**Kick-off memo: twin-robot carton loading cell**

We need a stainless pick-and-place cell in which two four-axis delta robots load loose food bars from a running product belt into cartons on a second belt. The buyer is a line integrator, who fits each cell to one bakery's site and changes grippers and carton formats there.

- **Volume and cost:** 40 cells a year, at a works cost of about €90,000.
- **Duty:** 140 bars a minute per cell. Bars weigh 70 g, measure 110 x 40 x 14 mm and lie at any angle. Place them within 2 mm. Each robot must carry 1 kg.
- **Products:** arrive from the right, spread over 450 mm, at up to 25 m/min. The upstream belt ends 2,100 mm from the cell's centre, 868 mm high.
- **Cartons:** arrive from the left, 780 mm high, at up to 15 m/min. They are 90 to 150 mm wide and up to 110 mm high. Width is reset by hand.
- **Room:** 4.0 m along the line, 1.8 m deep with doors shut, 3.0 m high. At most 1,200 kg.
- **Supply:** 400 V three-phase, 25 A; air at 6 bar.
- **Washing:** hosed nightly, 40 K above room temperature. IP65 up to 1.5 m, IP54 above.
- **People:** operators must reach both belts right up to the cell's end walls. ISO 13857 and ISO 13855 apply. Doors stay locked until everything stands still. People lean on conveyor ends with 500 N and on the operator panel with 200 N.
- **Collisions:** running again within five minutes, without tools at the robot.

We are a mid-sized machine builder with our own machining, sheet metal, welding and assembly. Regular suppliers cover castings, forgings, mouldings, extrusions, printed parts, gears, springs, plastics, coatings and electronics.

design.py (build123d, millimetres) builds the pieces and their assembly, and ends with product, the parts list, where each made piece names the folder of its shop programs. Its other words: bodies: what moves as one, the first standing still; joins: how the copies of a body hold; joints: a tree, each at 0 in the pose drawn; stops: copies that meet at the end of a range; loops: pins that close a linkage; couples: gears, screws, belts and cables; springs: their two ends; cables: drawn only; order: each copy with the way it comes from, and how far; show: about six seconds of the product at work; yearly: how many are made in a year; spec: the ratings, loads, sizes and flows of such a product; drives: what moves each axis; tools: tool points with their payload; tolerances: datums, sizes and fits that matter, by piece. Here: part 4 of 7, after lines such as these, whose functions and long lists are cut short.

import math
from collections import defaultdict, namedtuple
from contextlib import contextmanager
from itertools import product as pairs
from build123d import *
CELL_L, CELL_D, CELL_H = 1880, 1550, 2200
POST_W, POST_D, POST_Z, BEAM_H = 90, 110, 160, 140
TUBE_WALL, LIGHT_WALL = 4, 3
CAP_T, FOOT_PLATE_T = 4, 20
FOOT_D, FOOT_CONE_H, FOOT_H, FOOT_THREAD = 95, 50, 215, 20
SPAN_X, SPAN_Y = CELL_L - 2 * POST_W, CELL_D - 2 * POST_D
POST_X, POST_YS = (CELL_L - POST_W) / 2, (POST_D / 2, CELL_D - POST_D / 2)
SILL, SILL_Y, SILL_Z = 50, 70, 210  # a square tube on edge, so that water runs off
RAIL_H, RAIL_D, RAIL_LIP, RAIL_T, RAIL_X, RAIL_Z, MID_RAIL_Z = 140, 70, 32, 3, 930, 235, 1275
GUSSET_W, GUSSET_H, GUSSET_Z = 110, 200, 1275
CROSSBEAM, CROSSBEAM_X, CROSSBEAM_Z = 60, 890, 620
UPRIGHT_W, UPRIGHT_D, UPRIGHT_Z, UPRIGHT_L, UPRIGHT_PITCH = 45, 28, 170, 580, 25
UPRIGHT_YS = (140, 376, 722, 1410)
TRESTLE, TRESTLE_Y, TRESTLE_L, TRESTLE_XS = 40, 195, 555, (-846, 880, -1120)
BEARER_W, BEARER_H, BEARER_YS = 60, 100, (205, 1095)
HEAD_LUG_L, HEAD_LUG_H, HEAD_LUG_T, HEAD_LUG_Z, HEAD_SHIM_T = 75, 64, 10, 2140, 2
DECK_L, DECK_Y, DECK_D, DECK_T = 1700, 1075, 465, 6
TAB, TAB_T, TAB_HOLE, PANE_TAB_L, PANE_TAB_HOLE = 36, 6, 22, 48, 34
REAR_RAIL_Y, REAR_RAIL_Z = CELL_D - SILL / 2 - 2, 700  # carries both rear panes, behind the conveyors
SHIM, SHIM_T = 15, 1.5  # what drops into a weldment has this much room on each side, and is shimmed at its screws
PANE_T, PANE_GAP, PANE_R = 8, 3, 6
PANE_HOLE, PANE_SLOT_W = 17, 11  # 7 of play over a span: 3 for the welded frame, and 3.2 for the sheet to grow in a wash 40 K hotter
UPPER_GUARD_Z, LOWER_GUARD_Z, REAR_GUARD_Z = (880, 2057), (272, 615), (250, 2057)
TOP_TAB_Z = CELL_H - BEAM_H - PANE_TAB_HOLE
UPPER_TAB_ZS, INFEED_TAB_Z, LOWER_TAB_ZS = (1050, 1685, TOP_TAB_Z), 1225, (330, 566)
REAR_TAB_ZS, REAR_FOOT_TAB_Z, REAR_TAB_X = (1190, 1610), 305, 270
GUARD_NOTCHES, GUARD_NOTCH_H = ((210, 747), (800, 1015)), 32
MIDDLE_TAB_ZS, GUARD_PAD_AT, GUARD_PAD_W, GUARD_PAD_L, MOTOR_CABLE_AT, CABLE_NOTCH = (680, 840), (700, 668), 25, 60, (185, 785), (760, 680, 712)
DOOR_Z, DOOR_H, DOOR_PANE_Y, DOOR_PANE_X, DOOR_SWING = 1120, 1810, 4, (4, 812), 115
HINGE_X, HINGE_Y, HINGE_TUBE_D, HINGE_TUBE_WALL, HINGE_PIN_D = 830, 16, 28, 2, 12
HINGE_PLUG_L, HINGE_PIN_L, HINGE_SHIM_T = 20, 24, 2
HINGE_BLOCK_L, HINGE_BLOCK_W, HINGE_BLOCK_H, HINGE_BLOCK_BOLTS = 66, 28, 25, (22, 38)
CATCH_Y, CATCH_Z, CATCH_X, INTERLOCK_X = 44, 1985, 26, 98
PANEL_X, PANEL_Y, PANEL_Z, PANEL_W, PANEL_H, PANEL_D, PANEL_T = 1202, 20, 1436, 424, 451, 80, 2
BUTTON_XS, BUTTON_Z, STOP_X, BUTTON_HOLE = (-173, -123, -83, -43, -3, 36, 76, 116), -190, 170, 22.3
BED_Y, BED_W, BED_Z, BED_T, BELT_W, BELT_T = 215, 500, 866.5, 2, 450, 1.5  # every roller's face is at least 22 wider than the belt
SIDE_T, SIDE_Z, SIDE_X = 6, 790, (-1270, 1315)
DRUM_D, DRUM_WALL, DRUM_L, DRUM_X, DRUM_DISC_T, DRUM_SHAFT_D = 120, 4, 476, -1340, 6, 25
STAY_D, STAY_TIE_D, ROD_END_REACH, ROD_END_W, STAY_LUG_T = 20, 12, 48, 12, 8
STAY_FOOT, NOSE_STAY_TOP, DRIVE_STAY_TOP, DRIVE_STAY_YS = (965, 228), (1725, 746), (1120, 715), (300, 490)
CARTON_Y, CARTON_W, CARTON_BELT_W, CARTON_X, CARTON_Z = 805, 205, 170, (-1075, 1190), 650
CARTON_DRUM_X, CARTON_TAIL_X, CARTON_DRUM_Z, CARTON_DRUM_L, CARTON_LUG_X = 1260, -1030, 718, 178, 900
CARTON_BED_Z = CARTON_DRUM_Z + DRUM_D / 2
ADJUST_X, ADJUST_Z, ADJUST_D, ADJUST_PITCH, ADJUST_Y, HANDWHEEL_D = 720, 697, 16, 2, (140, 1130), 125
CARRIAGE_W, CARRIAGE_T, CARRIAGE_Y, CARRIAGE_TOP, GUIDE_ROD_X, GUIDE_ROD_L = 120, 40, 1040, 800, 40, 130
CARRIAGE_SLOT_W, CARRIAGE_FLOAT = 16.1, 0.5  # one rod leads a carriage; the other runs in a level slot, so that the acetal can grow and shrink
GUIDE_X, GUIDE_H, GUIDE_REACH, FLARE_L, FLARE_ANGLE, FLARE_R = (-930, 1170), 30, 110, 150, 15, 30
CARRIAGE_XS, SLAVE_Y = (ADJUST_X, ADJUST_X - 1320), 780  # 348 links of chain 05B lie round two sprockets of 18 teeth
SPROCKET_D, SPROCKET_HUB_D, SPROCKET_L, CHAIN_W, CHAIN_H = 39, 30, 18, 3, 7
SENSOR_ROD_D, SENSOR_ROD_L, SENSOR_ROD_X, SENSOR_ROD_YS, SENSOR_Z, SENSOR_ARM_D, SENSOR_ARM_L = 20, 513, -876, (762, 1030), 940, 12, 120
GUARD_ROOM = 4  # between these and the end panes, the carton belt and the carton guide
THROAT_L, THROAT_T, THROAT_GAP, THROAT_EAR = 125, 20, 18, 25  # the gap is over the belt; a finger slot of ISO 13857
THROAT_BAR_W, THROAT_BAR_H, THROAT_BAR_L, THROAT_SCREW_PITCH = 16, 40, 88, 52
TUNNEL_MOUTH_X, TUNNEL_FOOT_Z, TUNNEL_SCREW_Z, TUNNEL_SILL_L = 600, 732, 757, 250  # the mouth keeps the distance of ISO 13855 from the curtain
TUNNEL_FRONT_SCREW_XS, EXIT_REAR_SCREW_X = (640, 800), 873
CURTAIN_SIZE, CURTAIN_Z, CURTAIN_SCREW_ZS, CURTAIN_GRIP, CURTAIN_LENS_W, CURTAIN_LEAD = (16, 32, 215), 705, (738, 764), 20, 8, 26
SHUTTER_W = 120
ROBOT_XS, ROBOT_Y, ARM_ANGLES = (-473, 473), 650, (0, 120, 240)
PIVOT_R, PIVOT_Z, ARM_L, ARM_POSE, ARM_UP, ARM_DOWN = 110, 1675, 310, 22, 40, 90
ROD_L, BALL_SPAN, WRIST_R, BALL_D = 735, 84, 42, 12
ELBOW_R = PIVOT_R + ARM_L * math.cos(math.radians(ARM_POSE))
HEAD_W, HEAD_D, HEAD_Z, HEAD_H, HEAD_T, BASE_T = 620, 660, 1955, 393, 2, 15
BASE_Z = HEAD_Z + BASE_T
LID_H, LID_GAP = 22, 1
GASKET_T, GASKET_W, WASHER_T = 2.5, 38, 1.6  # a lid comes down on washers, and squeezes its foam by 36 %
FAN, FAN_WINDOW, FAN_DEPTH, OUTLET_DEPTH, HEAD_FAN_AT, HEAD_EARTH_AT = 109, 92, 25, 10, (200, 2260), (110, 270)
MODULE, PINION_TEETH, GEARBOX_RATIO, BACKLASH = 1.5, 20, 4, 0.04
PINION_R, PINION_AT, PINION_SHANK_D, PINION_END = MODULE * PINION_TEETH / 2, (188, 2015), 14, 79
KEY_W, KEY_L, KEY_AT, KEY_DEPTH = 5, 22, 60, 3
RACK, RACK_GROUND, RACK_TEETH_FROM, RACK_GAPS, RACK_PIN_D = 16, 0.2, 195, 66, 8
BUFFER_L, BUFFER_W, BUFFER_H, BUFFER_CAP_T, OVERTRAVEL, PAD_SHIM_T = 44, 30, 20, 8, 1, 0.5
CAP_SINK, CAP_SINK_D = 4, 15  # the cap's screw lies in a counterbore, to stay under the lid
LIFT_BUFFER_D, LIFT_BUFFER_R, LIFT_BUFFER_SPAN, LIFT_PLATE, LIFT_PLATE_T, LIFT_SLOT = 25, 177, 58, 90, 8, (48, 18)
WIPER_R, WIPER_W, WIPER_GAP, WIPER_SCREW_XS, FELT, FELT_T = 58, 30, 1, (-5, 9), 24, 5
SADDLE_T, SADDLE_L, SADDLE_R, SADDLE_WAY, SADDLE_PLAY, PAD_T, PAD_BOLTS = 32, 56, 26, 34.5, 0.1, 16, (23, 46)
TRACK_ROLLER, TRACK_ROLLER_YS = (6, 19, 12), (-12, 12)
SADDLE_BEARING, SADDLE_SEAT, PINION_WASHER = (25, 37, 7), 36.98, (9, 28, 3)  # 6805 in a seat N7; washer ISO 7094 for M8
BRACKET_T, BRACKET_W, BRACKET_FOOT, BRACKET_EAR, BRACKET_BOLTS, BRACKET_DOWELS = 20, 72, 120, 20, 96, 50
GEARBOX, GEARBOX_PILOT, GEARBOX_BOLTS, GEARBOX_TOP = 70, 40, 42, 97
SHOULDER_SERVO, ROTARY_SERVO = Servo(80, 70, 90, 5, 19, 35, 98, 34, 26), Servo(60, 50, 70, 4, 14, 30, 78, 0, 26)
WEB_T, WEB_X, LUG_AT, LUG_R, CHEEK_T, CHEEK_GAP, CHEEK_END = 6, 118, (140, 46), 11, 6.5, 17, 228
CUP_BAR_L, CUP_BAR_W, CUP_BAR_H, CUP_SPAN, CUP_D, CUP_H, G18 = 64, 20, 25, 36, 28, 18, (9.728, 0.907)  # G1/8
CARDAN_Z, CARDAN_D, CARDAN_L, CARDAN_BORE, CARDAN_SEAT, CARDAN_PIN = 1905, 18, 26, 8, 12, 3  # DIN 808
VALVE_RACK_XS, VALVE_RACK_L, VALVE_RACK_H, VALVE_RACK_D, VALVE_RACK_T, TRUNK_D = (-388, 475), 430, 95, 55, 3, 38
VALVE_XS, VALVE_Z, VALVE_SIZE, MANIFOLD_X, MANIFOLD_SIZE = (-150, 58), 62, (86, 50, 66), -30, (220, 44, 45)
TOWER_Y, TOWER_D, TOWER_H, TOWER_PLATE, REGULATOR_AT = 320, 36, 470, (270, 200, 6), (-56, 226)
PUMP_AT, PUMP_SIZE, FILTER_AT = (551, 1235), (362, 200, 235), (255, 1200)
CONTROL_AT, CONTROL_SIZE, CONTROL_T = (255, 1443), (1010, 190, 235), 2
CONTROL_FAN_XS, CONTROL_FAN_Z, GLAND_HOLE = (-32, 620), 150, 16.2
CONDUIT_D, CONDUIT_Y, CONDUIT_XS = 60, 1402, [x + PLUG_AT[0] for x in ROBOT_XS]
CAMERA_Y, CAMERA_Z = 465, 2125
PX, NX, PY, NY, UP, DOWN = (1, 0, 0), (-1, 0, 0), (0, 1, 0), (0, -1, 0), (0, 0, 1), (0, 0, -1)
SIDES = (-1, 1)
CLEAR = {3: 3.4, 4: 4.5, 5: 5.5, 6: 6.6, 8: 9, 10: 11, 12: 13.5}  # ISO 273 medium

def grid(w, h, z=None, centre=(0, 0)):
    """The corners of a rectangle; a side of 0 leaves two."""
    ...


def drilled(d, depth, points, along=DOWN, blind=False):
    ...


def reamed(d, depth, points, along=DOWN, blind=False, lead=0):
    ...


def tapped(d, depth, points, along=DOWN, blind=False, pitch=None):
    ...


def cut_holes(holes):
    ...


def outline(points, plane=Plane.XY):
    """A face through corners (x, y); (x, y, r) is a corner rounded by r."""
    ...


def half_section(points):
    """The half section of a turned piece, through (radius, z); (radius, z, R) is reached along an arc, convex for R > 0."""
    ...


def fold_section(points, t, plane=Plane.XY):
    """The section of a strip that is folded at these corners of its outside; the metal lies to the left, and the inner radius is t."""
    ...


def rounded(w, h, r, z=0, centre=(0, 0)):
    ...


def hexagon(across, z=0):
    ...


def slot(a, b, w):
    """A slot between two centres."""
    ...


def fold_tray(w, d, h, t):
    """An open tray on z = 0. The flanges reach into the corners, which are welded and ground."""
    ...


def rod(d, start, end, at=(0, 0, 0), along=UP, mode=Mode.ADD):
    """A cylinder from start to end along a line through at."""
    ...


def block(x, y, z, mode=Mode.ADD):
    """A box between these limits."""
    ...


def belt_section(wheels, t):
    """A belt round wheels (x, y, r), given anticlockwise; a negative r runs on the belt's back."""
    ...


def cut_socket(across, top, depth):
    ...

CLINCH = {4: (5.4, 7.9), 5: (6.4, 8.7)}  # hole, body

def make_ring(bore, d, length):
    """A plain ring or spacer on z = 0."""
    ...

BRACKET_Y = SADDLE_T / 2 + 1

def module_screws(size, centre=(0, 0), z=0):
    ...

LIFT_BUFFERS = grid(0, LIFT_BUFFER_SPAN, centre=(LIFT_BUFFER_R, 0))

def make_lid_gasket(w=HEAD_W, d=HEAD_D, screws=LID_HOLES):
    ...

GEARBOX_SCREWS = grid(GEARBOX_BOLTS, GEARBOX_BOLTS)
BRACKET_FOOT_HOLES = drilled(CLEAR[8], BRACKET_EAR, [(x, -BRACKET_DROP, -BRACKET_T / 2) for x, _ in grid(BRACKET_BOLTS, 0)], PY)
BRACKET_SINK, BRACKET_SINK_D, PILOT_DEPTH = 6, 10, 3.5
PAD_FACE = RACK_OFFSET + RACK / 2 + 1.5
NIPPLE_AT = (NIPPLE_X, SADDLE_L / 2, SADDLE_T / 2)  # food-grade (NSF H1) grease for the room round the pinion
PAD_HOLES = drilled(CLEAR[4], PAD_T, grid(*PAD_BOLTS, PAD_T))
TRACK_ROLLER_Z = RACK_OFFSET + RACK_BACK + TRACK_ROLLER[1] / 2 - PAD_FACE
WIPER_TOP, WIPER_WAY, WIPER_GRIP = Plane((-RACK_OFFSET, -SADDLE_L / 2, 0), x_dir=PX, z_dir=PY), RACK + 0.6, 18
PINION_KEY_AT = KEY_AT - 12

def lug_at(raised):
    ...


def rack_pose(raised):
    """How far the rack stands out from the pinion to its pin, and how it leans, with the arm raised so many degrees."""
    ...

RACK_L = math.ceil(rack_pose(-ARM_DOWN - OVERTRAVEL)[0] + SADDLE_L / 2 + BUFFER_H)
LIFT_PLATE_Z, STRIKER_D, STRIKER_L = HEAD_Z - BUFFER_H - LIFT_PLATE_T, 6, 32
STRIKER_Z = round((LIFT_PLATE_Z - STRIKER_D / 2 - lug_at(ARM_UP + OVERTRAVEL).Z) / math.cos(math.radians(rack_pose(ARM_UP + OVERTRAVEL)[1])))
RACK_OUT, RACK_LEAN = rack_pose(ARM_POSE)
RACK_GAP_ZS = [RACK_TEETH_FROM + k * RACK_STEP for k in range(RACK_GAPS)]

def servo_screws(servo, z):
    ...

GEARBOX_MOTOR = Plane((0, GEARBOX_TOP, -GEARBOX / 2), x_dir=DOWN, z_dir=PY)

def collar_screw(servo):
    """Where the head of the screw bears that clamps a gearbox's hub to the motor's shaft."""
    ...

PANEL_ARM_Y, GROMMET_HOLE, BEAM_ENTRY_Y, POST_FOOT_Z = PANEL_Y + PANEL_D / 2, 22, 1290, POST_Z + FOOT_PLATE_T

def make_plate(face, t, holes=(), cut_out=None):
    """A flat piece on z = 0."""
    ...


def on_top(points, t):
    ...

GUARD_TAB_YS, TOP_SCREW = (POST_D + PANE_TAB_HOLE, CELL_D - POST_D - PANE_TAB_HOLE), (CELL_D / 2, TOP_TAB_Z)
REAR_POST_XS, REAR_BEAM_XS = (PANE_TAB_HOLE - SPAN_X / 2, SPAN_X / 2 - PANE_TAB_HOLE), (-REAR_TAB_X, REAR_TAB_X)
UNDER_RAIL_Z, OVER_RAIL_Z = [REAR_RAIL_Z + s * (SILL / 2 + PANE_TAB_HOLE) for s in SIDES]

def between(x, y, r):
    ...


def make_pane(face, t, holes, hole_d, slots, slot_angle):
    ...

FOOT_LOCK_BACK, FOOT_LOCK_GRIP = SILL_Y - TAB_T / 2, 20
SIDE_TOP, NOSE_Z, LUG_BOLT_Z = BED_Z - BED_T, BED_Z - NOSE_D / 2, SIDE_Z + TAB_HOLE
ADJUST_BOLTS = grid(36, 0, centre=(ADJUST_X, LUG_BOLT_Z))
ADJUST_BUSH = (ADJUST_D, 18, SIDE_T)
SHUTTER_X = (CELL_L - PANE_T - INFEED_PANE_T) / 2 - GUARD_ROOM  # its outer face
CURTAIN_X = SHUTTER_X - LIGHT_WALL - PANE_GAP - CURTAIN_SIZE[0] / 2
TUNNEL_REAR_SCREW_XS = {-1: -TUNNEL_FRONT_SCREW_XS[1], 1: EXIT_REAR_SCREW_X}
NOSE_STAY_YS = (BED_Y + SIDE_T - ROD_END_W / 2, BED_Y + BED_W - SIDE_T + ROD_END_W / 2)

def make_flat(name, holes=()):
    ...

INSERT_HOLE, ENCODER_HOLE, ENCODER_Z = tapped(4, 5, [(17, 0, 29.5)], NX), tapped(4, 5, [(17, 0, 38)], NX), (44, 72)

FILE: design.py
def make_belt_encoder_hub():
    near, far = ENCODER_Z
    with BuildPart() as p:
        rod(34, near - 10, far)
        rod(42, near + 7, far - 7)
        rod(DRUM_SHAFT_D, 0, far, mode=Mode.SUBTRACT)
        cut_holes(ENCODER_HOLE)
    return p.part


# carton guide
INDICATOR_SCREW = (ADJUST_X, ADJUST_Z + 32)
ADJUST_BRACKET_HOLES = [
    *drilled(CLEAR[6], SIDE_T, on_top(ADJUST_BOLTS, SIDE_T)),
    *reamed(ADJUST_BUSH[1], SIDE_T, [(ADJUST_X, ADJUST_Z, SIDE_T)]),
    *tapped(4, SIDE_T, [(*INDICATOR_SCREW, SIDE_T)]),
]


def make_adjuster_bracket():
    top = LUG_BOLT_Z + 14
    corners = [(-20, ADJUST_Z - 20, 14), (20, ADJUST_Z - 20, 14), (20, SIDE_Z - 12, 6), (32, SIDE_Z, 6), (32, top, 6), (-32, top, 6), (-32, SIDE_Z, 6), (-20, SIDE_Z - 12, 6)]
    return make_plate(outline([(ADJUST_X + x, z, r) for x, z, r in corners]), SIDE_T, ADJUST_BRACKET_HOLES)


ADJUST_L, SLAVE_L, ADJUST_THREAD_L = ADJUST_Y[1] - ADJUST_Y[0], ADJUST_Y[1] - SLAVE_Y, 124


def adjuster_profile(length):
    return [(0, 0), (ADJUST_D / 2 - 1, 0), (ADJUST_D / 2, 1), (ADJUST_D / 2, length - 1.5), (ADJUST_D / 2 - 1.5, length), (0, length)]


def make_adjuster_spindle(length=ADJUST_L):
    with BuildPart() as p:
        revolve(half_section(adjuster_profile(length)), Axis.Z)
    return p.part


def make_slave_spindle():
    return make_adjuster_spindle(SLAVE_L)


COLLAR_HOLE, HANDWHEEL_HOLE, SPROCKET_HOLE = tapped(6, 7, [(14, 0, 6)], NX), tapped(6, 9, [(16, 0, 8)], NX), tapped(6, 8, [(SPROCKET_HUB_D / 2, 0, 6)], NX)


def make_sprocket():  # the teeth are undrawn
    with BuildPart() as p:
        rod(SPROCKET_HUB_D, 0, SPROCKET_L)
        rod(SPROCKET_D, SPROCKET_L - CHAIN_W, SPROCKET_L)
        rod(ADJUST_D, 0, SPROCKET_L, mode=Mode.SUBTRACT)
        cut_holes(SPROCKET_HOLE)
    return p.part


def make_guide_chain():  # the links are undrawn
    with BuildPart() as p:
        extrude(belt_section([(x, ADJUST_Z, SPROCKET_D / 2) for x in CARRIAGE_XS], CHAIN_H), CHAIN_W / 2, both=True)
    return p.part


def make_set_collar():  # DIN 705
    with BuildPart() as p:
        add(make_ring(ADJUST_D, 28, 12))
        cut_holes(COLLAR_HOLE)
    return p.part


def make_handwheel():
    rim = HANDWHEEL_D / 2 - 8
    with BuildPart() as p:
        rod(32, 0, 32)
        with Locations((0, 0, 28)):
            Torus(rim, 8)
        with BuildSketch(Plane.XY.offset(23)):
            Circle(rim)
            with PolarLocations(rim - 6, 3, start_angle=65):
                Ellipse(30, 34, mode=Mode.SUBTRACT)
        extrude(amount=9)
        rod(ADJUST_D, 0, 30, mode=Mode.SUBTRACT)
        cut_holes(HANDWHEEL_HOLE)
    return p.part


def make_position_indicator():  # its hollow shaft, which turns with the spindle, is undrawn
    with BuildPart() as p:
        extrude(outline([(-24, -22, 18), (24, -22, 18), (24, 46, 6), (-24, 46, 6)]), 34)
        block((-14, 14), (38, 46), (10, 24), Mode.SUBTRACT)
        rod(26, 0, 2, mode=Mode.SUBTRACT)
        rod(ADJUST_D + 0.2, 0, 34, mode=Mode.SUBTRACT)
        cut_holes(drilled(CLEAR[4], 34, [(0, 32, 34)]) + drilled(8, 10, [(0, 32, 34)]))
    return p.part


CARRIAGE_UP, GUIDE_ARM_SCREWS = CARRIAGE_TOP - ADJUST_Z, grid(80, 0)
CARRIAGE_HOLES = tapped(ADJUST_D, CARRIAGE_T, [(0, 0, CARRIAGE_T)])
CARRIAGE_HOLES += reamed(ADJUST_D + 0.03, CARRIAGE_T, [(GUIDE_ROD_X, 0, CARRIAGE_T)])
CARRIAGE_HOLES += tapped(6, 16, [(x, CARRIAGE_UP, CARRIAGE_T / 2) for x, _ in GUIDE_ARM_SCREWS], NY, True)


def carriage_slot():
    return slot((-GUIDE_ROD_X - CARRIAGE_FLOAT, 0), (-GUIDE_ROD_X + CARRIAGE_FLOAT, 0), CARRIAGE_SLOT_W)


def make_carriage():
    with BuildPart() as p:
        block((-CARRIAGE_W / 2, CARRIAGE_W / 2), (-22, CARRIAGE_UP), (0, CARRIAGE_T))
        extrude(carriage_slot(), CARRIAGE_T, UP, mode=Mode.SUBTRACT)
        cut_holes(CARRIAGE_HOLES)
    return p.part


def make_guide_arm():
    corners = [(-CARRIAGE_W / 2, CARRIAGE_T / 2, 6), (-CARRIAGE_W, -GUIDE_REACH - CARRIAGE_T / 2 + 20, 6), (-CARRIAGE_W, -GUIDE_REACH - CARRIAGE_T / 2)]
    return make_plate(outline(corners + [(-x, *rest) for x, *rest in corners[::-1]]), SIDE_T, drilled(CLEAR[6], SIDE_T, on_top(GUIDE_ARM_SCREWS, SIDE_T)))


def make_guide_stop():
    return make_plate(rounded(CARRIAGE_W, 40, 8), SIDE_T, drilled(CLEAR[8], SIDE_T, grid(2 * GUIDE_ROD_X, 0, SIDE_T)))


CLAMP, CLAMP_L, CLAMP_SPAN = 30, 60, 24
CLAMP_HOLES = [
    *drilled(SENSOR_ROD_D + 0.5, CLAMP, [(0, 0, CLAMP / 2)]),
    *drilled(SENSOR_ARM_D + 0.1, CLAMP, [(-CLAMP / 2, CLAMP_SPAN, 0)], PX),
    *tapped(6, 10, [(0, -18, 0)], PY),
    *tapped(6, 11, [(0, CLAMP_SPAN, CLAMP / 2)]),
]


def make_cross_clamp():
    with BuildPart() as p:
        block((-CLAMP / 2, CLAMP / 2), (-18, CLAMP_L - 18), (-CLAMP / 2, CLAMP / 2))
        cut_holes(CLAMP_HOLES)
    return p.part


EYE_HOLE = tapped(6, 10, [(0, 0, 14)])


def make_photo_eye():
    """Its holder slides on a 12 mm arm along x; the lens looks along +y."""
    with BuildPart() as p:
        block((-15, 15), (-11, 11), (-12, 14))
        extrude(Plane.XZ * rounded(46, 56, 5, -11, (0, -40)), 22)
        rod(22, 11, 15, (0, 0, -46), PY)
        rod(SENSOR_ARM_D + 0.1, -16, 16, along=PX, mode=Mode.SUBTRACT)
        cut_holes(EYE_HOLE)
    return p.part


# ================================================================ guards inside the notches
THROAT_Z, THROAT_BAR_X, THROAT_BAR_YS = BED_Z + BELT_T + THROAT_GAP, SHUTTER_X - THROAT_BAR_L / 2, (BED_Y - THROAT_BAR_W / 2, BED_Y + BED_W + THROAT_BAR_W / 2)
THROAT_SLOTS, THROAT_HOLES = [grid(THROAT_SCREW_PITCH, 0, centre=(THROAT_BAR_X, y)) for y in THROAT_BAR_YS]
THROAT_BAR_HOLES = tapped(6, 16, [(0, THROAT_BAR_H / 2, (THROAT_BAR_L + s * THROAT_SCREW_PITCH) / 2) for s in SIDES], NY, True)
TUNNEL_ROOF_Z, TUNNEL_WALL_X = UPPER_GUARD_Z[0] + GUARD_NOTCH_H, CURTAIN_X - CURTAIN_SIZE[0] / 2 - PANE_GAP


def make_throat_bar():
    return make_flat("Throat bar", THROAT_BAR_HOLES)

def make_product_throat():
    """Drawn in the cell's x and y, and turned over for the left end. It fills the top of the notch, and roofs the belt further in than fingers reach."""
    outer, step, ear = CELL_L / 2, SHUTTER_X - THROAT_BAR_L, THROAT_BAR_YS[0] - THROAT_EAR
    inner, front, rear = outer - THROAT_L, GUARD_NOTCHES[0][0] + GUARD_ROOM, GUARD_NOTCHES[0][1] - GUARD_ROOM
    corners = [(inner, ear), (SHUTTER_X, ear), (SHUTTER_X, front), (outer, front), (outer, rear), (step, rear), (step, THROAT_BAR_YS[1]), (inner, THROAT_BAR_YS[1])]
    return make_pane(outline([(*q, PANE_R) for q in corners]), THROAT_T, THROAT_HOLES, PANE_SLOT_W, THROAT_SLOTS, 90)


def make_tunnel(s):
    """Drawn in the cell's axes; s is the end. Its roof runs on between the curtain's posts, and its rear wall is cut away over the guide's arm."""
    front, rear, top = CARTON_Y - SHIM_T - PANE_T, CARTON_Y + CARTON_W + PANE_T, TUNNEL_ROOF_Z + PANE_T
    mouth, leg, arm = s * TUNNEL_MOUTH_X, CARRIAGE_XS[s < 0] + s * (CARRIAGE_W + GUARD_ROOM), CARRIAGE_TOP + SIDE_T + GUARD_ROOM
    with BuildPart() as p:
        section = fold_section([(rear, TUNNEL_FOOT_Z), (rear, top), (front, top), (front, TUNNEL_FOOT_Z)], PANE_T, Plane.YZ.offset(mouth))
        extrude(section, TUNNEL_WALL_X - TUNNEL_MOUTH_X, dir=(s, 0, 0))
        block((s * TUNNEL_WALL_X, s * SHUTTER_X), (front + 2 * PANE_T, rear - 2 * PANE_T), (TUNNEL_ROOF_Z, top))
        extrude(outline([(mouth, TUNNEL_FOOT_Z), (leg, TUNNEL_FOOT_Z), (leg, arm, PANE_R), (mouth, arm)], Plane.XZ.offset(-rear)), PANE_T, dir=NY, mode=Mode.SUBTRACT)
        cut_holes(drilled(PANE_SLOT_W, PANE_T, [(s * x, front, TUNNEL_SCREW_Z) for x in TUNNEL_FRONT_SCREW_XS], PY))
        cut_holes(drilled(PANE_SLOT_W, PANE_T, [(TUNNEL_REAR_SCREW_XS[s], rear, TUNNEL_SCREW_Z)], NY))
    return p.part


def make_entry_tunnel():
    """The light barrier looks through its clear walls."""
    return make_tunnel(-1)


def make_exit_tunnel():
    return make_tunnel(1)


def make_tunnel_sill():
    """Closes a tunnel's rear wall under the guide's arm."""
    return make_flat("Tunnel sill")


def make_guide_shutter():
    """Drawn in the cell's y and z. It moves with the guide rail, and shuts the notch beside a carton of any width."""
    near, low, high = CARRIAGE_Y - GUIDE_REACH, CARTON_BED_Z + BELT_T + GUARD_ROOM, TUNNEL_ROOF_Z - GUARD_ROOM
    return make_plate(between((near, near + SHUTTER_W), (low, high), 3), LIGHT_WALL)


def make_curtain_post():
    """Sender or receiver; y is the cell's z. Its foot bears on the conveyor's side at z = 0, and its lens looks along -z."""
    w, d, h = CURTAIN_SIZE
    screws = [(0, z, d) for z in CURTAIN_SCREW_ZS]
    with BuildPart() as p:
        extrude(between((-w / 2, w / 2), (CURTAIN_Z, CURTAIN_Z + h), 3), d)
        extrude(slot((0, CARTON_BED_Z), (0, TUNNEL_ROOF_Z), CURTAIN_LENS_W), 1, dir=UP, mode=Mode.SUBTRACT)
        cut_holes(drilled(CLEAR[4], d, screws) + drilled(8, d - CURTAIN_GRIP, screws))
    return p.part


# ================================================================ roof
VALVE_SCREWS = ((-33, -23), (33, 23))
PORT_SEAL, G34, G34_L = (16, 4), (26.441, 1.814), 12  # G3/4
MANIFOLD_SCREWS = grid(MANIFOLD_SIZE[0] - 20, 0)
VALVE_RACK_HOLES = [
    *drilled(CLEAR[5], VALVE_RACK_T, [(v + x, 0, VALVE_Z + z) for v in VALVE_XS for x, z in VALVE_SCREWS], PY),
    *drilled(PORT_SEAL[0] + 2 * PORT_SEAL[1], VALVE_RACK_T, [(v, 0, VALVE_Z) for v in VALVE_XS], PY),  # an O-ring lies in each, between valve and rail
    *drilled(CLINCH[5][0], VALVE_RACK_T, [(MANIFOLD_X + x, VALVE_RACK_D / 2 + 2, VALVE_RACK_H) for x, _ in MANIFOLD_SCREWS]),
]


def make_valve_rack():
    with BuildPart() as p:
        extrude(fold_section([(VALVE_RACK_D, VALVE_RACK_H), (0, VALVE_RACK_H), (0, 0), (VALVE_RACK_D, 0)], VALVE_RACK_T, Plane.YZ), VALVE_RACK_L / 2, both=True)
        cut_holes(VALVE_RACK_HOLES)
    return p.part


VACUUM_RAIL_X, VACUUM_RAIL_D, GALLERY_D, GALLERY_Y, TRUNK_TAIL_L = (-195, 125), 42, 24, 23, 45
VACUUM_RAIL_HOLES = tapped(5, 12, [(v + x, 0, z) for v in VALVE_XS for x, z in VALVE_SCREWS], PY)
VACUUM_RAIL_HOLES += [h for x, way in zip(VACUUM_RAIL_X, (PX, NX)) for h in tapped(G34[0], G34_L + 4, [(x, GALLERY_Y, 0)], way, pitch=G34[1])]


def make_vacuum_rail():
    """The sub-base that feeds both valves from behind. The trunk hose comes to its inner end, and a plug shuts the outer."""
    with BuildPart() as p:
        block(VACUUM_RAIL_X, (0, VACUUM_RAIL_D), (-27, 27))
        rod(GALLERY_D, *VACUUM_RAIL_X, (0, GALLERY_Y, 0), PX, Mode.SUBTRACT)
        cut_holes(VACUUM_RAIL_HOLES + drilled(PORT_SEAL[0], GALLERY_Y, [(v, 0, 0) for v in VALVE_XS], PY))
    return p.part


def make_rail_plug():
    with BuildPart() as p:
        rod(G34[0], -G34_L, 0)
        rod(32, 0, 5)
        cut_socket(12, 5, 8)
    return p.part


def make_trunk_tail():
    with BuildPart() as p:
        rod(G34[0], -G34_L, 0)
        extrude(hexagon(34), 10)
        rod(TRUNK_D - 6, 10, TRUNK_TAIL_L)
        rod(20, -G34_L, TRUNK_TAIL_L, mode=Mode.SUBTRACT)
    return p.part


def make_valve_body():
    """Its back is z = 0, and its ports look down along -y."""
    w, d, h = VALVE_SIZE
    with BuildPart() as p:
        extrude(rounded(w + 4, h + 8, 5), d)
        block((w / 2, w / 2 + 44), (-h / 2, -14), (6, d - 6))
        for x in (-14, w / 2 + 12):
            rod(24, h / 2, h / 2 + 18, (x, 0, d / 2), NY)
        cut_holes(drilled(CLEAR[5], d, on_top(VALVE_SCREWS, d)) + drilled(PORT_SEAL[0], 12, [(0, 0, 0)], UP))
    return p.part


def make_valve_cover():
    w, d, h = VALVE_SIZE
    with BuildPart() as p:
        extrude(rounded(w - 6, h - 6, 3, d), 3)
        rod(10, d, d + 6, (0, 12, 0))
        for x, y in VALVE_SCREWS:
            rod(8, d, d + 6, (-x, y, 0))
        cut_holes(drilled(CLEAR[5], 3, on_top(VALVE_SCREWS, d + 3)))
    return p.part


def make_valve_coil():
    w, d, _ = VALVE_SIZE
    with BuildPart() as p:
        extrude(rounded(46, 38, 4, 7, (w / 2 + 25, 5)), d - 14)
        extrude(rounded(42, 32, 4, 10, (w / 2 + 68, 6)), d - 20)
        rod(12, 8, 26, (w / 2 + 76, 0, d / 2), NY)
    return p.part


ELBOW_XS = (-72, -30, 30, 72)
MANIFOLD_PORTS = tapped(G18[0], 8, [(x, 0, MANIFOLD_SIZE[2]) for x in ELBOW_XS], pitch=G18[1])


def make_manifold():
    w, d, h = MANIFOLD_SIZE
    with BuildPart() as p:
        extrude(rounded(w, d, 3), h)
        for x in (-w / 4, 0, w / 4):
            block((x - 1, x + 1), (-d / 2, 2 - d / 2), (0, h), Mode.SUBTRACT)
        cut_holes(MANIFOLD_PORTS + drilled(CLEAR[5], h, on_top(MANIFOLD_SCREWS, h)))
    return p.part


def make_air_fitting():
    with BuildPart() as p:
        rod(G18[0], -6, 0)
        rod(14, 0, 16)
        rod(6.1, 6, 16, mode=Mode.SUBTRACT)
        rod(4, -6, 6, mode=Mode.SUBTRACT)
    return p.part


TOWER_PLATE_Y = BEARER_YS[0] - BEARER_W / 2
AIR_TEE_AT, AIR_TEE_H, REGULATOR_SIZE = (0, 362), 109, (56, 50, 96)
TOWER_PLATE_HOLES = [
    *drilled(16.5, TOWER_PLATE[2], [(0, TOWER_Y, TOWER_PLATE[2])]),
    *drilled(CLEAR[8], TOWER_PLATE[2], [(*AIR_TEE_AT, TOWER_PLATE[2])]),
    *tapped(4, TOWER_PLATE[2], module_screws(REGULATOR_SIZE, REGULATOR_AT, TOWER_PLATE[2])),
]


def make_tower_plate():
    w, d, t = TOWER_PLATE
    return make_plate(between((-w / 2, w / 2), (TOWER_PLATE_Y + 10, TOWER_PLATE_Y + 10 + d), 8), t, TOWER_PLATE_HOLES)


def make_signal_tower():
    r = TOWER_D / 2
    with BuildPart() as p:
        revolve(half_section([(0, -16), (8, -16), (8, 0), (r + 4, 0), (r + 4, 40), (r, 48), (r, TOWER_H - 4), (r - 4, TOWER_H, 4), (0, TOWER_H)]), Axis.Z)
    return p.part


def make_air_tee():
    with BuildPart() as p:
        rod(8, -17, 0)
        rod(14, 0, AIR_TEE_H)
        rod(18, -52, 52, (0, 0, AIR_TEE_H), PX)
        for side in SIDES:
            rod(24, side * 30, side * 44, (0, 0, AIR_TEE_H), PX)
    return p.part


def make_regulator():
    w, d, h = REGULATOR_SIZE
    with BuildPart() as p:
        extrude(rounded(w, d, 6), h - 14)
        rod(34, h - 14, h + 10)
        rod(48, d / 2, d / 2 + 3, (0, 0, 62), NY)
        rod(28, -w / 2 - 12, w / 2 + 12, (0, 0, 50), PX)
        block((-10, 10), (-d / 2 - 14, d / 2 + 14), (0, 3))
        cut_holes(drilled(CLEAR[4], 3, module_screws(REGULATOR_SIZE, z=3)))
    return p.part


PUMP_FEET, FILTER_SIZE = (PUMP_SIZE[0] + 24, PUMP_SIZE[1] - 60), (130, 130, 240)


def make_vacuum_pump():
    w, d, h = PUMP_SIZE
    with BuildPart() as p:
        extrude(rounded(w, d, 14), h)
        chamfer(p.edges().group_by(Axis.Z)[-1], 8)
        for y in (-PUMP_FEET[1] / 2, PUMP_FEET[1] / 2):
            block((-w / 2 - 24, w / 2 + 24), (y - 14, y + 14), (0, 5))
        with Locations([(w / 2, 0, z) for z in range(40, h - 30, 16)]):
            Box(6, d - 60, 6, mode=Mode.SUBTRACT)
        cut_holes(drilled(CLEAR[6], 5, grid(*PUMP_FEET, 5)))
    return p.part


def make_vacuum_filter():
    d, _, h = FILTER_SIZE
    head = h + 80
    with BuildPart() as p:
        revolve(half_section([(0, 0), (d / 2, 0), (d / 2, h - 20), (26, h), (26, head), (0, head)]), Axis.Z)
        for across, start, end in ((56, -110, 20), (76, -10, 34), (40, 34, 100), (52, 92, 118)):
            rod(across, start, end, (0, 0, head - 2), PX)
        block((-10, 10), (-d / 2 - 14, d / 2 + 14), (0, 3))
        cut_holes(drilled(CLEAR[4], 3, module_screws(FILTER_SIZE, z=3)))
    return p.part


MODULES = {  # place on the deck, size
    "Controller": ([(-90, CONTROL_AT[1])], (150, 130, 130)),
    "Power supply": ([(25, CONTROL_AT[1])], (60, 130, 125)),
    "Safety relay": ([(90, CONTROL_AT[1])], (45, 130, 110)),
    "Branch breaker": ([(x, CONTROL_AT[1]) for x in (142, 192)], (45, 110, 90)),
    "Head breaker": ([(242, CONTROL_AT[1])], (45, 110, 90)),
    "Contactor": ([(x, CONTROL_AT[1]) for x in (292, 342, 392)], (45, 110, 100)),
    "Mains filter": ([(444, CONTROL_AT[1])], (50, 130, 90)),
    "Junction box": ([(x, CONDUIT_Y + 28) for x in CONDUIT_XS], (80, 120, 100)),
    "Inverter": ([(x, CONTROL_AT[1]) for x in (588, 652)], (60, 130, 130)),
}
EARTH_AT, EARTH_LUG_T = (725, 1422, DECK_T), 1
DECK_HOLES = [
    *tapped(4, DECK_T, [q for spots, size in MODULES.values() for at in spots for q in module_screws(size, at, DECK_T)] + module_screws(FILTER_SIZE, FILTER_AT, DECK_T)),
    *tapped(6, DECK_T, [*grid(*PUMP_FEET, DECK_T, PUMP_AT), EARTH_AT]),
    *drilled(CONDUIT_D + 2, DECK_T, [(x, CONDUIT_Y, DECK_T) for x in CONDUIT_XS]),
]


def make_deck():
    return make_plate(between((-DECK_L / 2, DECK_L / 2), (DECK_Y, DECK_Y + DECK_D), 6), DECK_T, DECK_HOLES)


CONTROL_ENTRIES = [*pairs((-60, -24, 24, 60), (40, 90)), (0, 140), (-36, 140), (36, 140)]
GLANDS, MAINS_ENTRY = {1: CONTROL_ENTRIES[:7] + CONTROL_ENTRIES[8:], -1: CONTROL_ENTRIES}, CONTROL_ENTRIES[7]  # at the right and the left end
CONTROL_LID = (CONTROL_SIZE[0] + 2 * (2 * CONTROL_T + LID_GAP), CONTROL_SIZE[1] + 2 * (2 * CONTROL_T + LID_GAP))
CONTROL_LID_HOLES = drilled(CLEAR[6], CONTROL_T, grid(CONTROL_SIZE[0] - 2 * CONTROL_T - 2 * TAB_HOLE, 120, 0), UP)


def make_control_wall(end):
    """The front wall runs on round the right end, the rear wall round the left."""
    w, d, h = CONTROL_SIZE
    with BuildPart() as p:
        extrude(fold_section([(-w / 2, -d / 2), (w / 2, -d / 2), (w / 2, d / 2 - CONTROL_T)], CONTROL_T), h)
        cut_holes(drilled(GLAND_HOLE, CONTROL_T, [(w / 2, *q) for q in GLANDS[end]], NX))
        if end > 0:
            cut_holes(drilled(BUTTON_HOLE, CONTROL_T, [(w / 2, *MAINS_ENTRY)], NX))
        else:
            extrude([Plane.XZ * rounded(FAN_WINDOW, FAN_WINDOW, 3, d / 2, (CONTROL_AT[0] - x, CONTROL_FAN_Z)) for x in CONTROL_FAN_XS], CONTROL_T, dir=PY, mode=Mode.SUBTRACT)
    return p.part


def make_control_front_wall():
    return make_control_wall(1)


def make_control_rear_wall():
    return make_control_wall(-1)


def make_control_gasket():
    return make_lid_gasket(*CONTROL_SIZE[:2], CONTROL_LID_HOLES)


def make_mains_socket():
    """The wall's outside is z = 0."""
    with BuildPart() as p:
        revolve(half_section([(0, -16), (11, -16), (11, 0), (14, 0), (14, 4), (11.5, 4), (11.5, 22), (9, 22), (9, 6), (0, 6)]), Axis.Z)
        block((7, 10), (-1, 1), (6, 22))
    return p.part


def make_control_lid():
    with BuildPart() as p:
        fold_tray(*CONTROL_LID, LID_H, CONTROL_T)
        cut_holes(CONTROL_LID_HOLES)
    return p.part


HUNG_HOLE = tapped(6, 12, [(0, 0, 0)])


def make_camera():
    with BuildPart() as p:
        extrude(rounded(40, 40, 4), -60)
        rod(32, -95, -60)
        cut_holes(HUNG_HOLE)
    return p.part


def make_light_bar():
    with BuildPart() as p:
        extrude(rounded(34, 150, 3), -90)
        cut_holes(HUNG_HOLE)
    return p.part


# ================================================================ layout, in the order of assembly
# Screws and studs without a lock nut go in with food-grade thread locker, which seals the threads of gripper and panel too. It cracks
# polycarbonate, so the screws of guards and doors go in dry, and have a polyamide patch (DIN 267-28). Welds are pickled.
places, bodies, joins, order = defaultdict(list), defaultdict(list, frame=[]), [], []
joints, loops, couples, stops, springs, drives, tools = [], [], [], [], [], [], []
_steps, _body = [order], ["frame"]


def stand(point, z_dir=UP, x_dir=None):
    return Plane(point, x_dir=x_dir, z_dir=z_dir).location


def facing(y, x=0, z=0):
    """For a plate that is drawn in the cell's x and z, with its back at y."""
    return stand((x, y, z), NY, PX)


def spot(at, point=(0, 0, 0)):
    return tuple(round(v, 4) for v in (at * Pos(*point)).position)


def way_of(at, way=UP):
    return tuple(round(b - a, 6) for a, b in zip(at.position, (at * Pos(*way)).position))


def place(piece, at, body=None):
    places[piece].append(at)
    name = f"{piece}-{len(places[piece])}"
    bodies[body or _body[-1]].append(name)
    return name


def put(names, way=UP, travel=100, then=None):
    """then: a second move on the way out, in the cell's axes."""
    _steps[-1].append({"put": list(names), **({"path": [tuple(v * travel for v in way), then]} if then else {"from": way, "travel": travel})})


def fit(piece, at, way=UP, travel=100, body=None, then=None, **how):
    """Places a copy that comes from way, in its own axes; how names its joins, such as weld=[...]."""
    name = place(piece, at, body)
    put([name], way_of(at, way), travel, then)
    joins.extend([name, other, kind] for kind, others in how.items() for other in others)
    return name


def fit_unit(parts, way, travel=100):
    """The parts (piece, place, body) of one bought unit go in together."""
    names = [place(*part) for part in parts]
    put(names, way, travel)
    return names


def wind_on(piece, at):  # conveyor belts are spliced hot in place, the chain is closed by its link, and the stem's seal is stretched over its free end
    name = place(piece, at)
    _steps[-1].append({"put": [name], "in_place": "wound"})
    return name


def fasten(piece, at, points, way=UP, body=None, then=None):
    """Screws or pins on these points of a piece, with their heads toward way."""
    names = [place(piece, at * stand(q, way), body) for q in points]
    put(names, way_of(at, way), int(piece.rpartition("x")[2]) + 6, then)
    return names


def slip_on(piece, at, points, way=UP, travel=20, then=None):
    """Washers, spacers or nuts on these points of a face that looks toward way."""
    names = [place(piece, at * stand(q, way)) for q in points]
    put(names, way_of(at, way), travel, then)
    return names


def fasten_on_washers(piece, at, points, way=UP):
    slip_on("Washer " + piece.split()[-1].partition("x")[0], at, points, way)
    fasten(piece, at, [tuple(Vector(q) + Vector(way) * WASHER_T) for q in points], way)


def shim(at, points, way, side, travel=30):
    """Slotted shims on these points of a face that looks toward way, pushed in from side."""
    put([place("Slotted shim", at * stand(q, way, side)) for q in points], way_of(at, side), travel)


def clinch(d, at, points, way, sheet):
    joins.extend([nut, sheet, "press"] for nut in slip_on(f"Clinch nut M{d}", at, points, way, 5))


def close_lid(kind, gasket, rim, holes):
    """rim: the middle of the walls' upper edge."""
    lid = rim * Pos(0, 0, WASHER_T + HEAD_T) * Rot(180, 0, 0)
    slip_on("Washer M6", rim, at_of(holes))
    with group(f"{kind} {len(places[kind])}"):
        fit(gasket, rim * Pos(0, 0, WASHER_T - GASKET_T), DOWN, 40, glue=[fit(kind, lid)])
    fasten("Button screw M6x10", lid, at_of(holes), DOWN)


def dowel(at, points, hosts, way=UP, piece="Dowel 6x16"):
    """Dowels that are pressed half way into a face that looks toward way."""
    names = fasten(piece, at, [tuple(Vector(q) - Vector(way) * int(piece.rpartition("x")[2]) / 2) for q in points], way)
    joins.extend([name, host, "press"] for name in names for host in hosts)
    return names


def cross_pin(at, hosts, body=None, then=None):
    return fit("Spring pin", at * Pos(0, 0, -CARDAN_D / 2), UP, CARDAN_D + 4, body, then, press=hosts)


def fit_bearing(kind, at, way, inner, outer):
    """inner, outer: the body of each ring, and the copy that it is pressed to."""
    names = fit_unit([(f"{kind} inner ring", at, inner[0]), (f"{kind} outer ring", at, outer[0])], way_of(at, way), 60)
    joins.extend([name, seat[1], "press"] for name, seat in zip(names, (inner, outer)) if seat[1])
    return names


@contextmanager
def group(name, way=UP, travel=100, path=None, **more):
    _steps.append([])
    yield
    steps = _steps.pop()
    _steps[-1] += [{"group": name, "steps": steps}, {"put": ["@" + name], **({"path": path} if path else {"from": way, "travel": travel}), **more}]


@contextmanager
def moving(body):
    _body.append(body)
    yield body
    _body.pop()


def joint(name, kind, on, at, axis=UP, moves=None, **more):
    joints.append({"name": name, "type": kind, "on": on, "moves": moves or name, "at": spot(at), "axis": way_of(at, axis), **more})


def at_of(holes):
    return [h.at for h in holes]


HERE = Location()
FRONT, REAR = 0, 1
STAY_LUG_YS = {1: (NOSE_STAY_YS[0] + ROD_END_W / 2 + STAY_LUG_T, NOSE_STAY_YS[1] - ROD_END_W / 2), -1: [y + ROD_END_W / 2 + STAY_LUG_T for y in DRIVE_STAY_YS]}
CAMERA_TAB_Z, LIGHT_YS = CAMERA_Z + 45, (CAMERA_Y - 110, CAMERA_Y + 110)


def lay_end_frame(s, post):
    """Two posts with all that lies between them; s is the side of the cell."""
    inward, mid = (-s, 0, 0), CELL_D / 2
    for k, y in enumerate(POST_YS):
        with group(f"post {s} {k}", (0, 2 * k - 1, 0), 200):
            post[s, k] = fit("Panel post" if (s, k) == (1, FRONT) else "Post", Pos(s * POST_X, y, POST_FOOT_Z))
            fit("Foot plate", Pos(s * POST_X, y, POST_Z), DOWN, weld=[post[s, k]])
            fit("Panel post cap" if (s, k) == (1, FRONT) else "Post cap", Pos(s * POST_X, y, CELL_H - CAP_T), weld=[post[s, k]])
    ends = [post[s, FRONT], post[s, REAR]]
    beam = post["beam", s] = fit("End beam", stand((s * POST_X, POST_D, CELL_H - BEAM_H / 2), PY, PX), PX, 200, weld=ends)
    rail = fit("End rail", stand((s * RAIL_X, mid, RAIL_Z), PY, inward), NX, 200, weld=ends)
    cross = fit("Crossbeam", stand((s * CROSSBEAM_X, POST_D, CROSSBEAM_Z), PY, PX), PX, 200, weld=ends)
    fit("Guard pad", stand((s * (CROSSBEAM_X + CROSSBEAM / 2), *GUARD_PAD_AT), (s, 0, 0), UP), UP, 40, weld=[cross])
    for z in UPPER_TAB_ZS + (INFEED_TAB_Z,) * (s > 0) + MIDDLE_TAB_ZS + LOWER_TAB_ZS:
        for k, way in ((FRONT, PY), (REAR, NY)):
            fit("Pane tab", stand((s * (CELL_L / 2 - PANE_T), POST_YS[k] + way[1] * POST_D / 2, z), inward, way), DOWN, 40, weld=[ends[k]])
    fit("Pane tab", stand((s * (CELL_L / 2 - PANE_T), TOP_SCREW[0], CELL_H - BEAM_H), inward, DOWN), DOWN, 40, weld=[beam])
    for y in STAY_LUG_YS[s]:
        fit("Stay lug", stand((s * RAIL_X, y, STAY_FOOT[1]), NY, (s, 0, 0)), PX, 40, weld=[rail])
    for y in (CARTON_Y - SHIM_T, CARTON_Y + CARTON_W + SHIM_T + TAB_T):
        fit("Conveyor lug", stand((s * CARTON_LUG_X, y, CARTON_Z), NY, UP), PX, 40, weld=[cross])
    if s < 0:
        legs = [fit("Upright", stand((RAIL_D + UPRIGHT_D - RAIL_X, y, UPRIGHT_Z), UP, NX), NX, 60, weld=[rail, cross]) for y in UPRIGHT_YS][1:3]
        fit("End rail", stand((-RAIL_X, mid, MID_RAIL_Z), PY, inward), NX, 200, weld=ends)
        fit("Rail gusset", facing(CELL_D - POST_D + 20, GUSSET_W / 2 - SPAN_X / 2, GUSSET_Z), PX, 60, weld=[ends[REAR]])
        for y in SENSOR_ROD_YS:
            fit("Sensor rod", Pos(SENSOR_ROD_X, y, CARTON_Z), PX, 100, weld=[cross])
    else:
        legs = [fit("Trestle leg", Pos(TRESTLE_XS[1], y, CARTON_Z), weld=[cross]) for y in UPRIGHT_YS[1:3]]
        fit("Panel pad", stand((CELL_L / 2, PANEL_ARM_Y, PANEL_Z), PX, PY), weld=[ends[FRONT]])
        for y in (CAMERA_Y, *LIGHT_YS):
            fit("Camera lug", stand((SPAN_X / 2, y, CAMERA_TAB_Z), UP, NX), PX, 40, weld=[beam])
    trestle = fit("Trestle", stand((TRESTLE_XS[s > 0], TRESTLE_Y, SIDE_Z - TRESTLE / 2), PY, PX), NY, weld=legs)
    for y in (BED_Y - SHIM_T, BED_Y + BED_W + SHIM_T + TAB_T):
        fit("Conveyor lug", stand((TRESTLE_XS[s > 0], y, SIDE_Z), NY, UP), PX, 40, weld=[trestle])
    for z in hinge_block_zs():
        fit("Hinge pad", stand((s * SPAN_X / 2, HINGE_Y + HINGE_BLOCK_W / 2 + TAB_T, z), NY, inward), PX, 40, weld=[ends[FRONT]])
    for z in (REAR_FOOT_TAB_Z, UNDER_RAIL_Z, OVER_RAIL_Z, *REAR_TAB_ZS, TOP_TAB_Z):
        fit("Pane tab", stand((s * SPAN_X / 2, CELL_D - PANE_T, z), NY, inward), PX, 40, weld=[ends[REAR]])


def hinge_block_zs():
    return DOOR_Z - DOOR_H / 2 - 1 - HINGE_BLOCK_H / 2, DOOR_Z + DOOR_H / 2 + HINGE_SHIM_T + 1.3 + HINGE_BLOCK_H / 2

def lay_frame():
    post = {}
    with group("frame", UP, 300):
        for s in SIDES:
            with group(f"end frame {s}", (s, 0, 0), 300):
                lay_end_frame(s, post)
        beams = [fit("Long beam", stand((-SPAN_X / 2, y, CELL_H - BEAM_H / 2), PX, PY), PY, 200, weld=[post[s, k] for s in SIDES]) for k, y in enumerate(POST_YS)]
        sills = [
            fit("Sill", stand((-SPAN_X / 2, y, SILL_Z), PX, (0, 1, 1)), way_of(Rot(0, 0, -45), NY), 100, weld=[post[s, k] for s in SIDES])
            for k, y in enumerate((SILL_Y, CELL_D - SILL_Y))
        ]
        rail = fit("Sill", stand((-SPAN_X / 2, REAR_RAIL_Y, REAR_RAIL_Z), PX, PY), PX, 100, weld=[post[s, REAR] for s in SIDES])
        for x, (host, z, way) in pairs(REAR_BEAM_XS, ((rail, UNDER_RAIL_Z, DOWN), (rail, OVER_RAIL_Z, UP), (beams[REAR], TOP_TAB_Z, DOWN))):
            fit("Pane tab", stand((x, CELL_D - PANE_T, z - way[2] * PANE_TAB_HOLE), NY, way), PX, 40, weld=[host])
        fit("Catch plate", facing(CATCH_Y + TAB_T), NY, 60, weld=[beams[FRONT]])
        fit("Foot lock plate", facing(FOOT_LOCK_BACK + TAB_T), PY, 60, weld=[sills[FRONT]])
        bearers = []
        for k, y in enumerate(BEARER_YS):
            with group(f"bearer {k}", UP, 200):
                bearers.append(fit("Bearer", stand((-SPAN_X / 2, y, CELL_H - BEARER_H / 2), PX, PY)))
                way = (PY, NY)[k]
                for x, s in pairs(ROBOT_XS, SIDES):
                    fit("Head lug", stand((x + s * (HEAD_W / 2 + HEAD_SHIM_T), y + way[1] * BEARER_W / 2, HEAD_LUG_Z), (s, 0, 0), way), PX, 60, weld=[bearers[k]])
            joins.extend([bearers[k], post["beam", s], "weld"] for s in SIDES)
        fit("Tower plate", Pos(0, 0, CELL_H), weld=[bearers[FRONT]])
        for x in VALVE_RACK_XS:
            with group(f"valve rack {x}"):
                rack = fit("Valve rack", Pos(x, TOWER_PLATE_Y, CELL_H))
                clinch(5, manifold_place(x), on_top(MANIFOLD_SCREWS, -VALVE_RACK_T), DOWN, rack)
            joins.append([rack, bearers[FRONT], "weld"])
        deck = fit("Deck", Pos(0, 0, CELL_H), weld=[bearers[REAR], beams[REAR]])
        with group("control box"):
            box = Pos(*CONTROL_AT, CELL_H + DECK_T)
            walls = [fit("Control front wall", box)]
            walls.append(fit("Control rear wall", box * Rot(0, 0, 180), weld=walls[:1]))
            for x, y, _ in at_of(CONTROL_LID_HOLES):
                s = math.copysign(1, x)
                fit("Tab", box * stand((x + s * TAB_HOLE, y, CONTROL_SIZE[2] - TAB_T), UP, (-s, 0, 0)), weld=[walls[s < 0]])
        joins.extend([wall, deck, "weld"] for wall in walls)
        put([place("Foot", Pos(s * POST_X, y, 0)) for s, y in pairs(SIDES, POST_YS)], DOWN, 80)
        fasten("Set screw M8x12", HERE, [(s * POST_X - FOOT_THREAD / 2 - 12, y, POST_Z + FOOT_PLATE_T / 2) for s, y in pairs(SIDES, POST_YS)], NX, then=(-20, 0, 0))
    return [post["beam", s] for s in SIDES], walls


# ---------------------------------------------------------------- robots
ROD_LEAN = math.degrees(math.asin((ELBOW_R - WRIST_R) / ROD_L))
SHOULDER_RATIO = GEARBOX_RATIO * math.hypot(*LUG_AT) / PINION_R
BALL_RANGE = {"tilt": [-90, 90], "lean": [-90, 90], "turn": [-45, 45]}  # a rod swings freely about its stud, but only 45 degrees toward it
CARDAN_RANGE = [-45, 45]


def fit_servo(kind, servo, at, body, hub):
    parts = [(f"{kind} stator", at, "frame"), (f"{kind} rotor", at, body), (f"{kind} encoder", at * Pos(0, 0, servo.stator_l + servo.brake_l), "frame")]
    names = fit_unit(parts + [(f"{kind} brake", at * Pos(0, 0, servo.stator_l), "frame")] * bool(servo.brake_l), UP, 60)
    fasten(f"Cap screw M{servo.bolt}x16", at, servo_screws(servo, 8))
    fit("Cap screw M4x12", at * stand(collar_screw(servo), PY), UP, servo.flange, body)
    joins.append([hub, names[1], "clamp"])
    joint(body, "hinge", "frame", at)
    return names[:2]


def lay_rack(n, rack, saddle):
    """The rack goes into the saddle from behind; its rollers follow, and felt and wiper are threaded on over its heel."""
    with group(f"{n} rack", way_of(rack, NX), 60), moving(f"{n} rack"):
        bar = fit("Rack", rack)
        fit("Rack bush", rack * stand((0, RACK / 2, 0), NY), UP, 20, press=[bar])
        with group(f"{n} buffer", way_of(rack), 30):
            fit("Rack buffer", rack * Pos(0, 0, RACK_L - BUFFER_H), DOWN, 30, glue=[fit("Buffer cap", rack * Pos(0, 0, RACK_L))])
        fasten("Button screw M8x16", rack, [(0, 0, RACK_L + BUFFER_CAP_T - CAP_SINK)])
    pad = saddle * stand((-PAD_FACE, 0, SADDLE_T / 2), NX, UP)
    rollers = {f"{n} roller {side}": pad * stand((0, y, TRACK_ROLLER_Z), PX) for side, y in zip("ab", TRACK_ROLLER_YS)}
    with moving(f"{n} saddle"):
        put([place("Pad shim", pad * Pos(x, 0, -PAD_SHIM_T)) for x, _ in grid(PAD_BOLTS[0], 0)], way_of(pad), 40)
        with group(f"{n} pad", way_of(pad), 40):
            carrier = fit("Rack pad", pad)
            for name, axle in rollers.items():
                at = axle * Pos(0, 0, -TRACK_ROLLER[2] / 2)
                ring, roller = fit_unit([("Track roller ring", at, f"{n} saddle"), ("Track roller", at, name)], way_of(pad), 30)
                fit("Dowel 6x32", axle * Pos(0, 0, -SADDLE_T / 2), UP, 40, press=[carrier, ring])
                couples.append({"follows": name, "drive": f"{n} rack", "friction": True, "between": [roller, bar]})
        fasten("Cap screw M4x25", pad, at_of(PAD_HOLES))
        wiper = saddle * Pos(0, 0, SADDLE_T / 2)
        with group(f"{n} wiper", way_of(rack, DOWN), 260):
            fit("Rack wiper", wiper)
            fit("Wiper felt", wiper * WIPER_TOP.location * Pos(0, 0, -FELT_T), UP, 20)
        fasten("Cap screw M4x25", wiper, [(x, -SADDLE_L / 2 - WIPER_GRIP, 0) for x in WIPER_SCREW_XS], NY)
    return bar, rollers


def lay_shoulder_drive(n, arm, plate):
    """n names the arm, such as "left 1"; arm is its place, with x outward and y along its pivot."""
    bracket = arm * stand((PINION_AT[0], BRACKET_Y, PINION_AT[1]), NY, PX)
    gearbox = bracket * Pos(0, 0, -BRACKET_T)
    motor = gearbox * GEARBOX_MOTOR.location
    swing = arm * Pos(PINION_AT[0], 0, PINION_AT[1]) * Rot(0, RACK_LEAN, 0)
    saddle = swing * stand((0, SADDLE_T / 2, 0), NY, PX)
    nearest_gap = min(RACK_GAP_ZS, key=lambda z: abs(z - RACK_OUT))
    pinion = swing * stand((0, 0, 0), PY, PX) * Rot(0, 0, 180 / PINION_TEETH + math.degrees((nearest_gap - RACK_OUT) / PINION_R))
    output = stand(spot(gearbox), way_of(gearbox), way_of(pinion, PX))
    dowel(arm, grid(BRACKET_DOWELS, 0, BASE_Z, (PINION_AT[0], BRACKET_Y + BRACKET_T / 2)), [plate])
    rack = arm * Pos(lug_at(ARM_POSE)) * Rot(0, RACK_LEAN, 0)
    with group(f"{n} drive", path=[(0, 0, 20), way_of(rack, (0, 0, 230))]):
        mount = fit("Gear bracket", bracket)
        _, hollow, sun = fit_unit([("Gearbox case", gearbox, "frame"), ("Gearbox output", output, f"{n} pinion"), ("Gearbox input", motor, f"{n} rotor")], way_of(gearbox, DOWN), 30)
        fasten("Cap screw M5x25", bracket, on_top(GEARBOX_SCREWS, -BRACKET_SINK))
        _, ring = fit_bearing("Saddle bearing", saddle, UP, ("frame", mount), (f"{n} saddle", None))
        cradle = fit("Saddle", saddle, body=f"{n} saddle", press=[ring])
        fit("Grease nipple", saddle * stand(NIPPLE_AT, PY, UP), UP, 20, f"{n} saddle")
        with moving(f"{n} pinion"):
            with group(f"{n} pinion", way_of(pinion, DOWN), 120):
                gear = fit("Pinion", pinion)
                fit("Pinion key", pinion * stand((PINION_SHANK_D / 2 - KEY_DEPTH, 0, PINION_KEY_AT), PX, UP), UP, 10, press=[gear])
            fasten("Cap screw M6x40", output, [(0, 0, -GEARBOX)], DOWN)
        fit_bearing("Saddle bearing", saddle * Pos(0, 0, SADDLE_T - SADDLE_BEARING[2]), UP, (f"{n} pinion", gear), (f"{n} saddle", cradle))
        with moving(f"{n} pinion"):
            slip_on("Pinion washer", pinion, [(0, 0, -SADDLE_T / 2)], DOWN)
            fasten("Button screw M8x16", pinion, [(0, 0, -SADDLE_T / 2 - PINION_WASHER[2])], DOWN)
        bar, rollers = lay_rack(n, rack, saddle)
        stator, rotor = fit_servo("Shoulder motor", SHOULDER_SERVO, motor, f"{n} rotor", sun)
    fasten("Cap screw M8x35", bracket, [(x, y + BRACKET_EAR, z) for x, y, z in at_of(BRACKET_FOOT_HOLES)], PY)
    slip_on("Lift buffer", arm, on_top(LIFT_BUFFERS, HEAD_Z), DOWN)
    lift = arm * Pos(LIFT_BUFFER_R, 0, LIFT_PLATE_Z)
    fit("Lift plate", lift, way_of(lift.inverse() * rack, DOWN), 200)
    fasten("Button screw M6x14", arm, on_top(LIFT_BUFFERS, LIFT_PLATE_Z), DOWN)
    fit("Striker", rack * stand((0, STRIKER_L / 2, STRIKER_Z), NY), UP, 40, f"{n} rack", press=[bar])
    joint(f"{n} saddle", "hinge", "frame", swing, PY, range=[-8, 16])
    joint(f"{n} pinion", "hinge", f"{n} saddle", swing, PY)
    travel = [int(RACK_OUT - rack_pose(end)[0]) for end in (-ARM_DOWN - OVERTRAVEL, ARM_UP + OVERTRAVEL)]
    joint(f"{n} rack", "slide", f"{n} saddle", rack * Pos(0, 0, RACK_OUT), range=travel)
    for name, axle in rollers.items():
        joint(name, "hinge", f"{n} saddle", axle)
    couples.append({"follows": f"{n} pinion", "drive": f"{n} rack", "ratio": math.degrees(1 / PINION_R), "between": [gear, bar]})
    couples.append({"follows": f"{n} rotor", "drive": f"{n} pinion", "ratio": GEARBOX_RATIO, "between": [sun, hollow], "unit": True})
    # 750 W: 2.4 N m, peak 7.2, 6000 rpm, through gearbox and rack at 90 %; at the full lever of 147, which shrinks to 78 at the top and 55 at the bottom
    drives.append({"joint": f"{n} shoulder", "by": [stator, rotor], "rated": round(2.4 * 0.9 * SHOULDER_RATIO), "peak": round(7.2 * 0.9 * SHOULDER_RATIO), "speed": 900, "brake": True})
    return rack
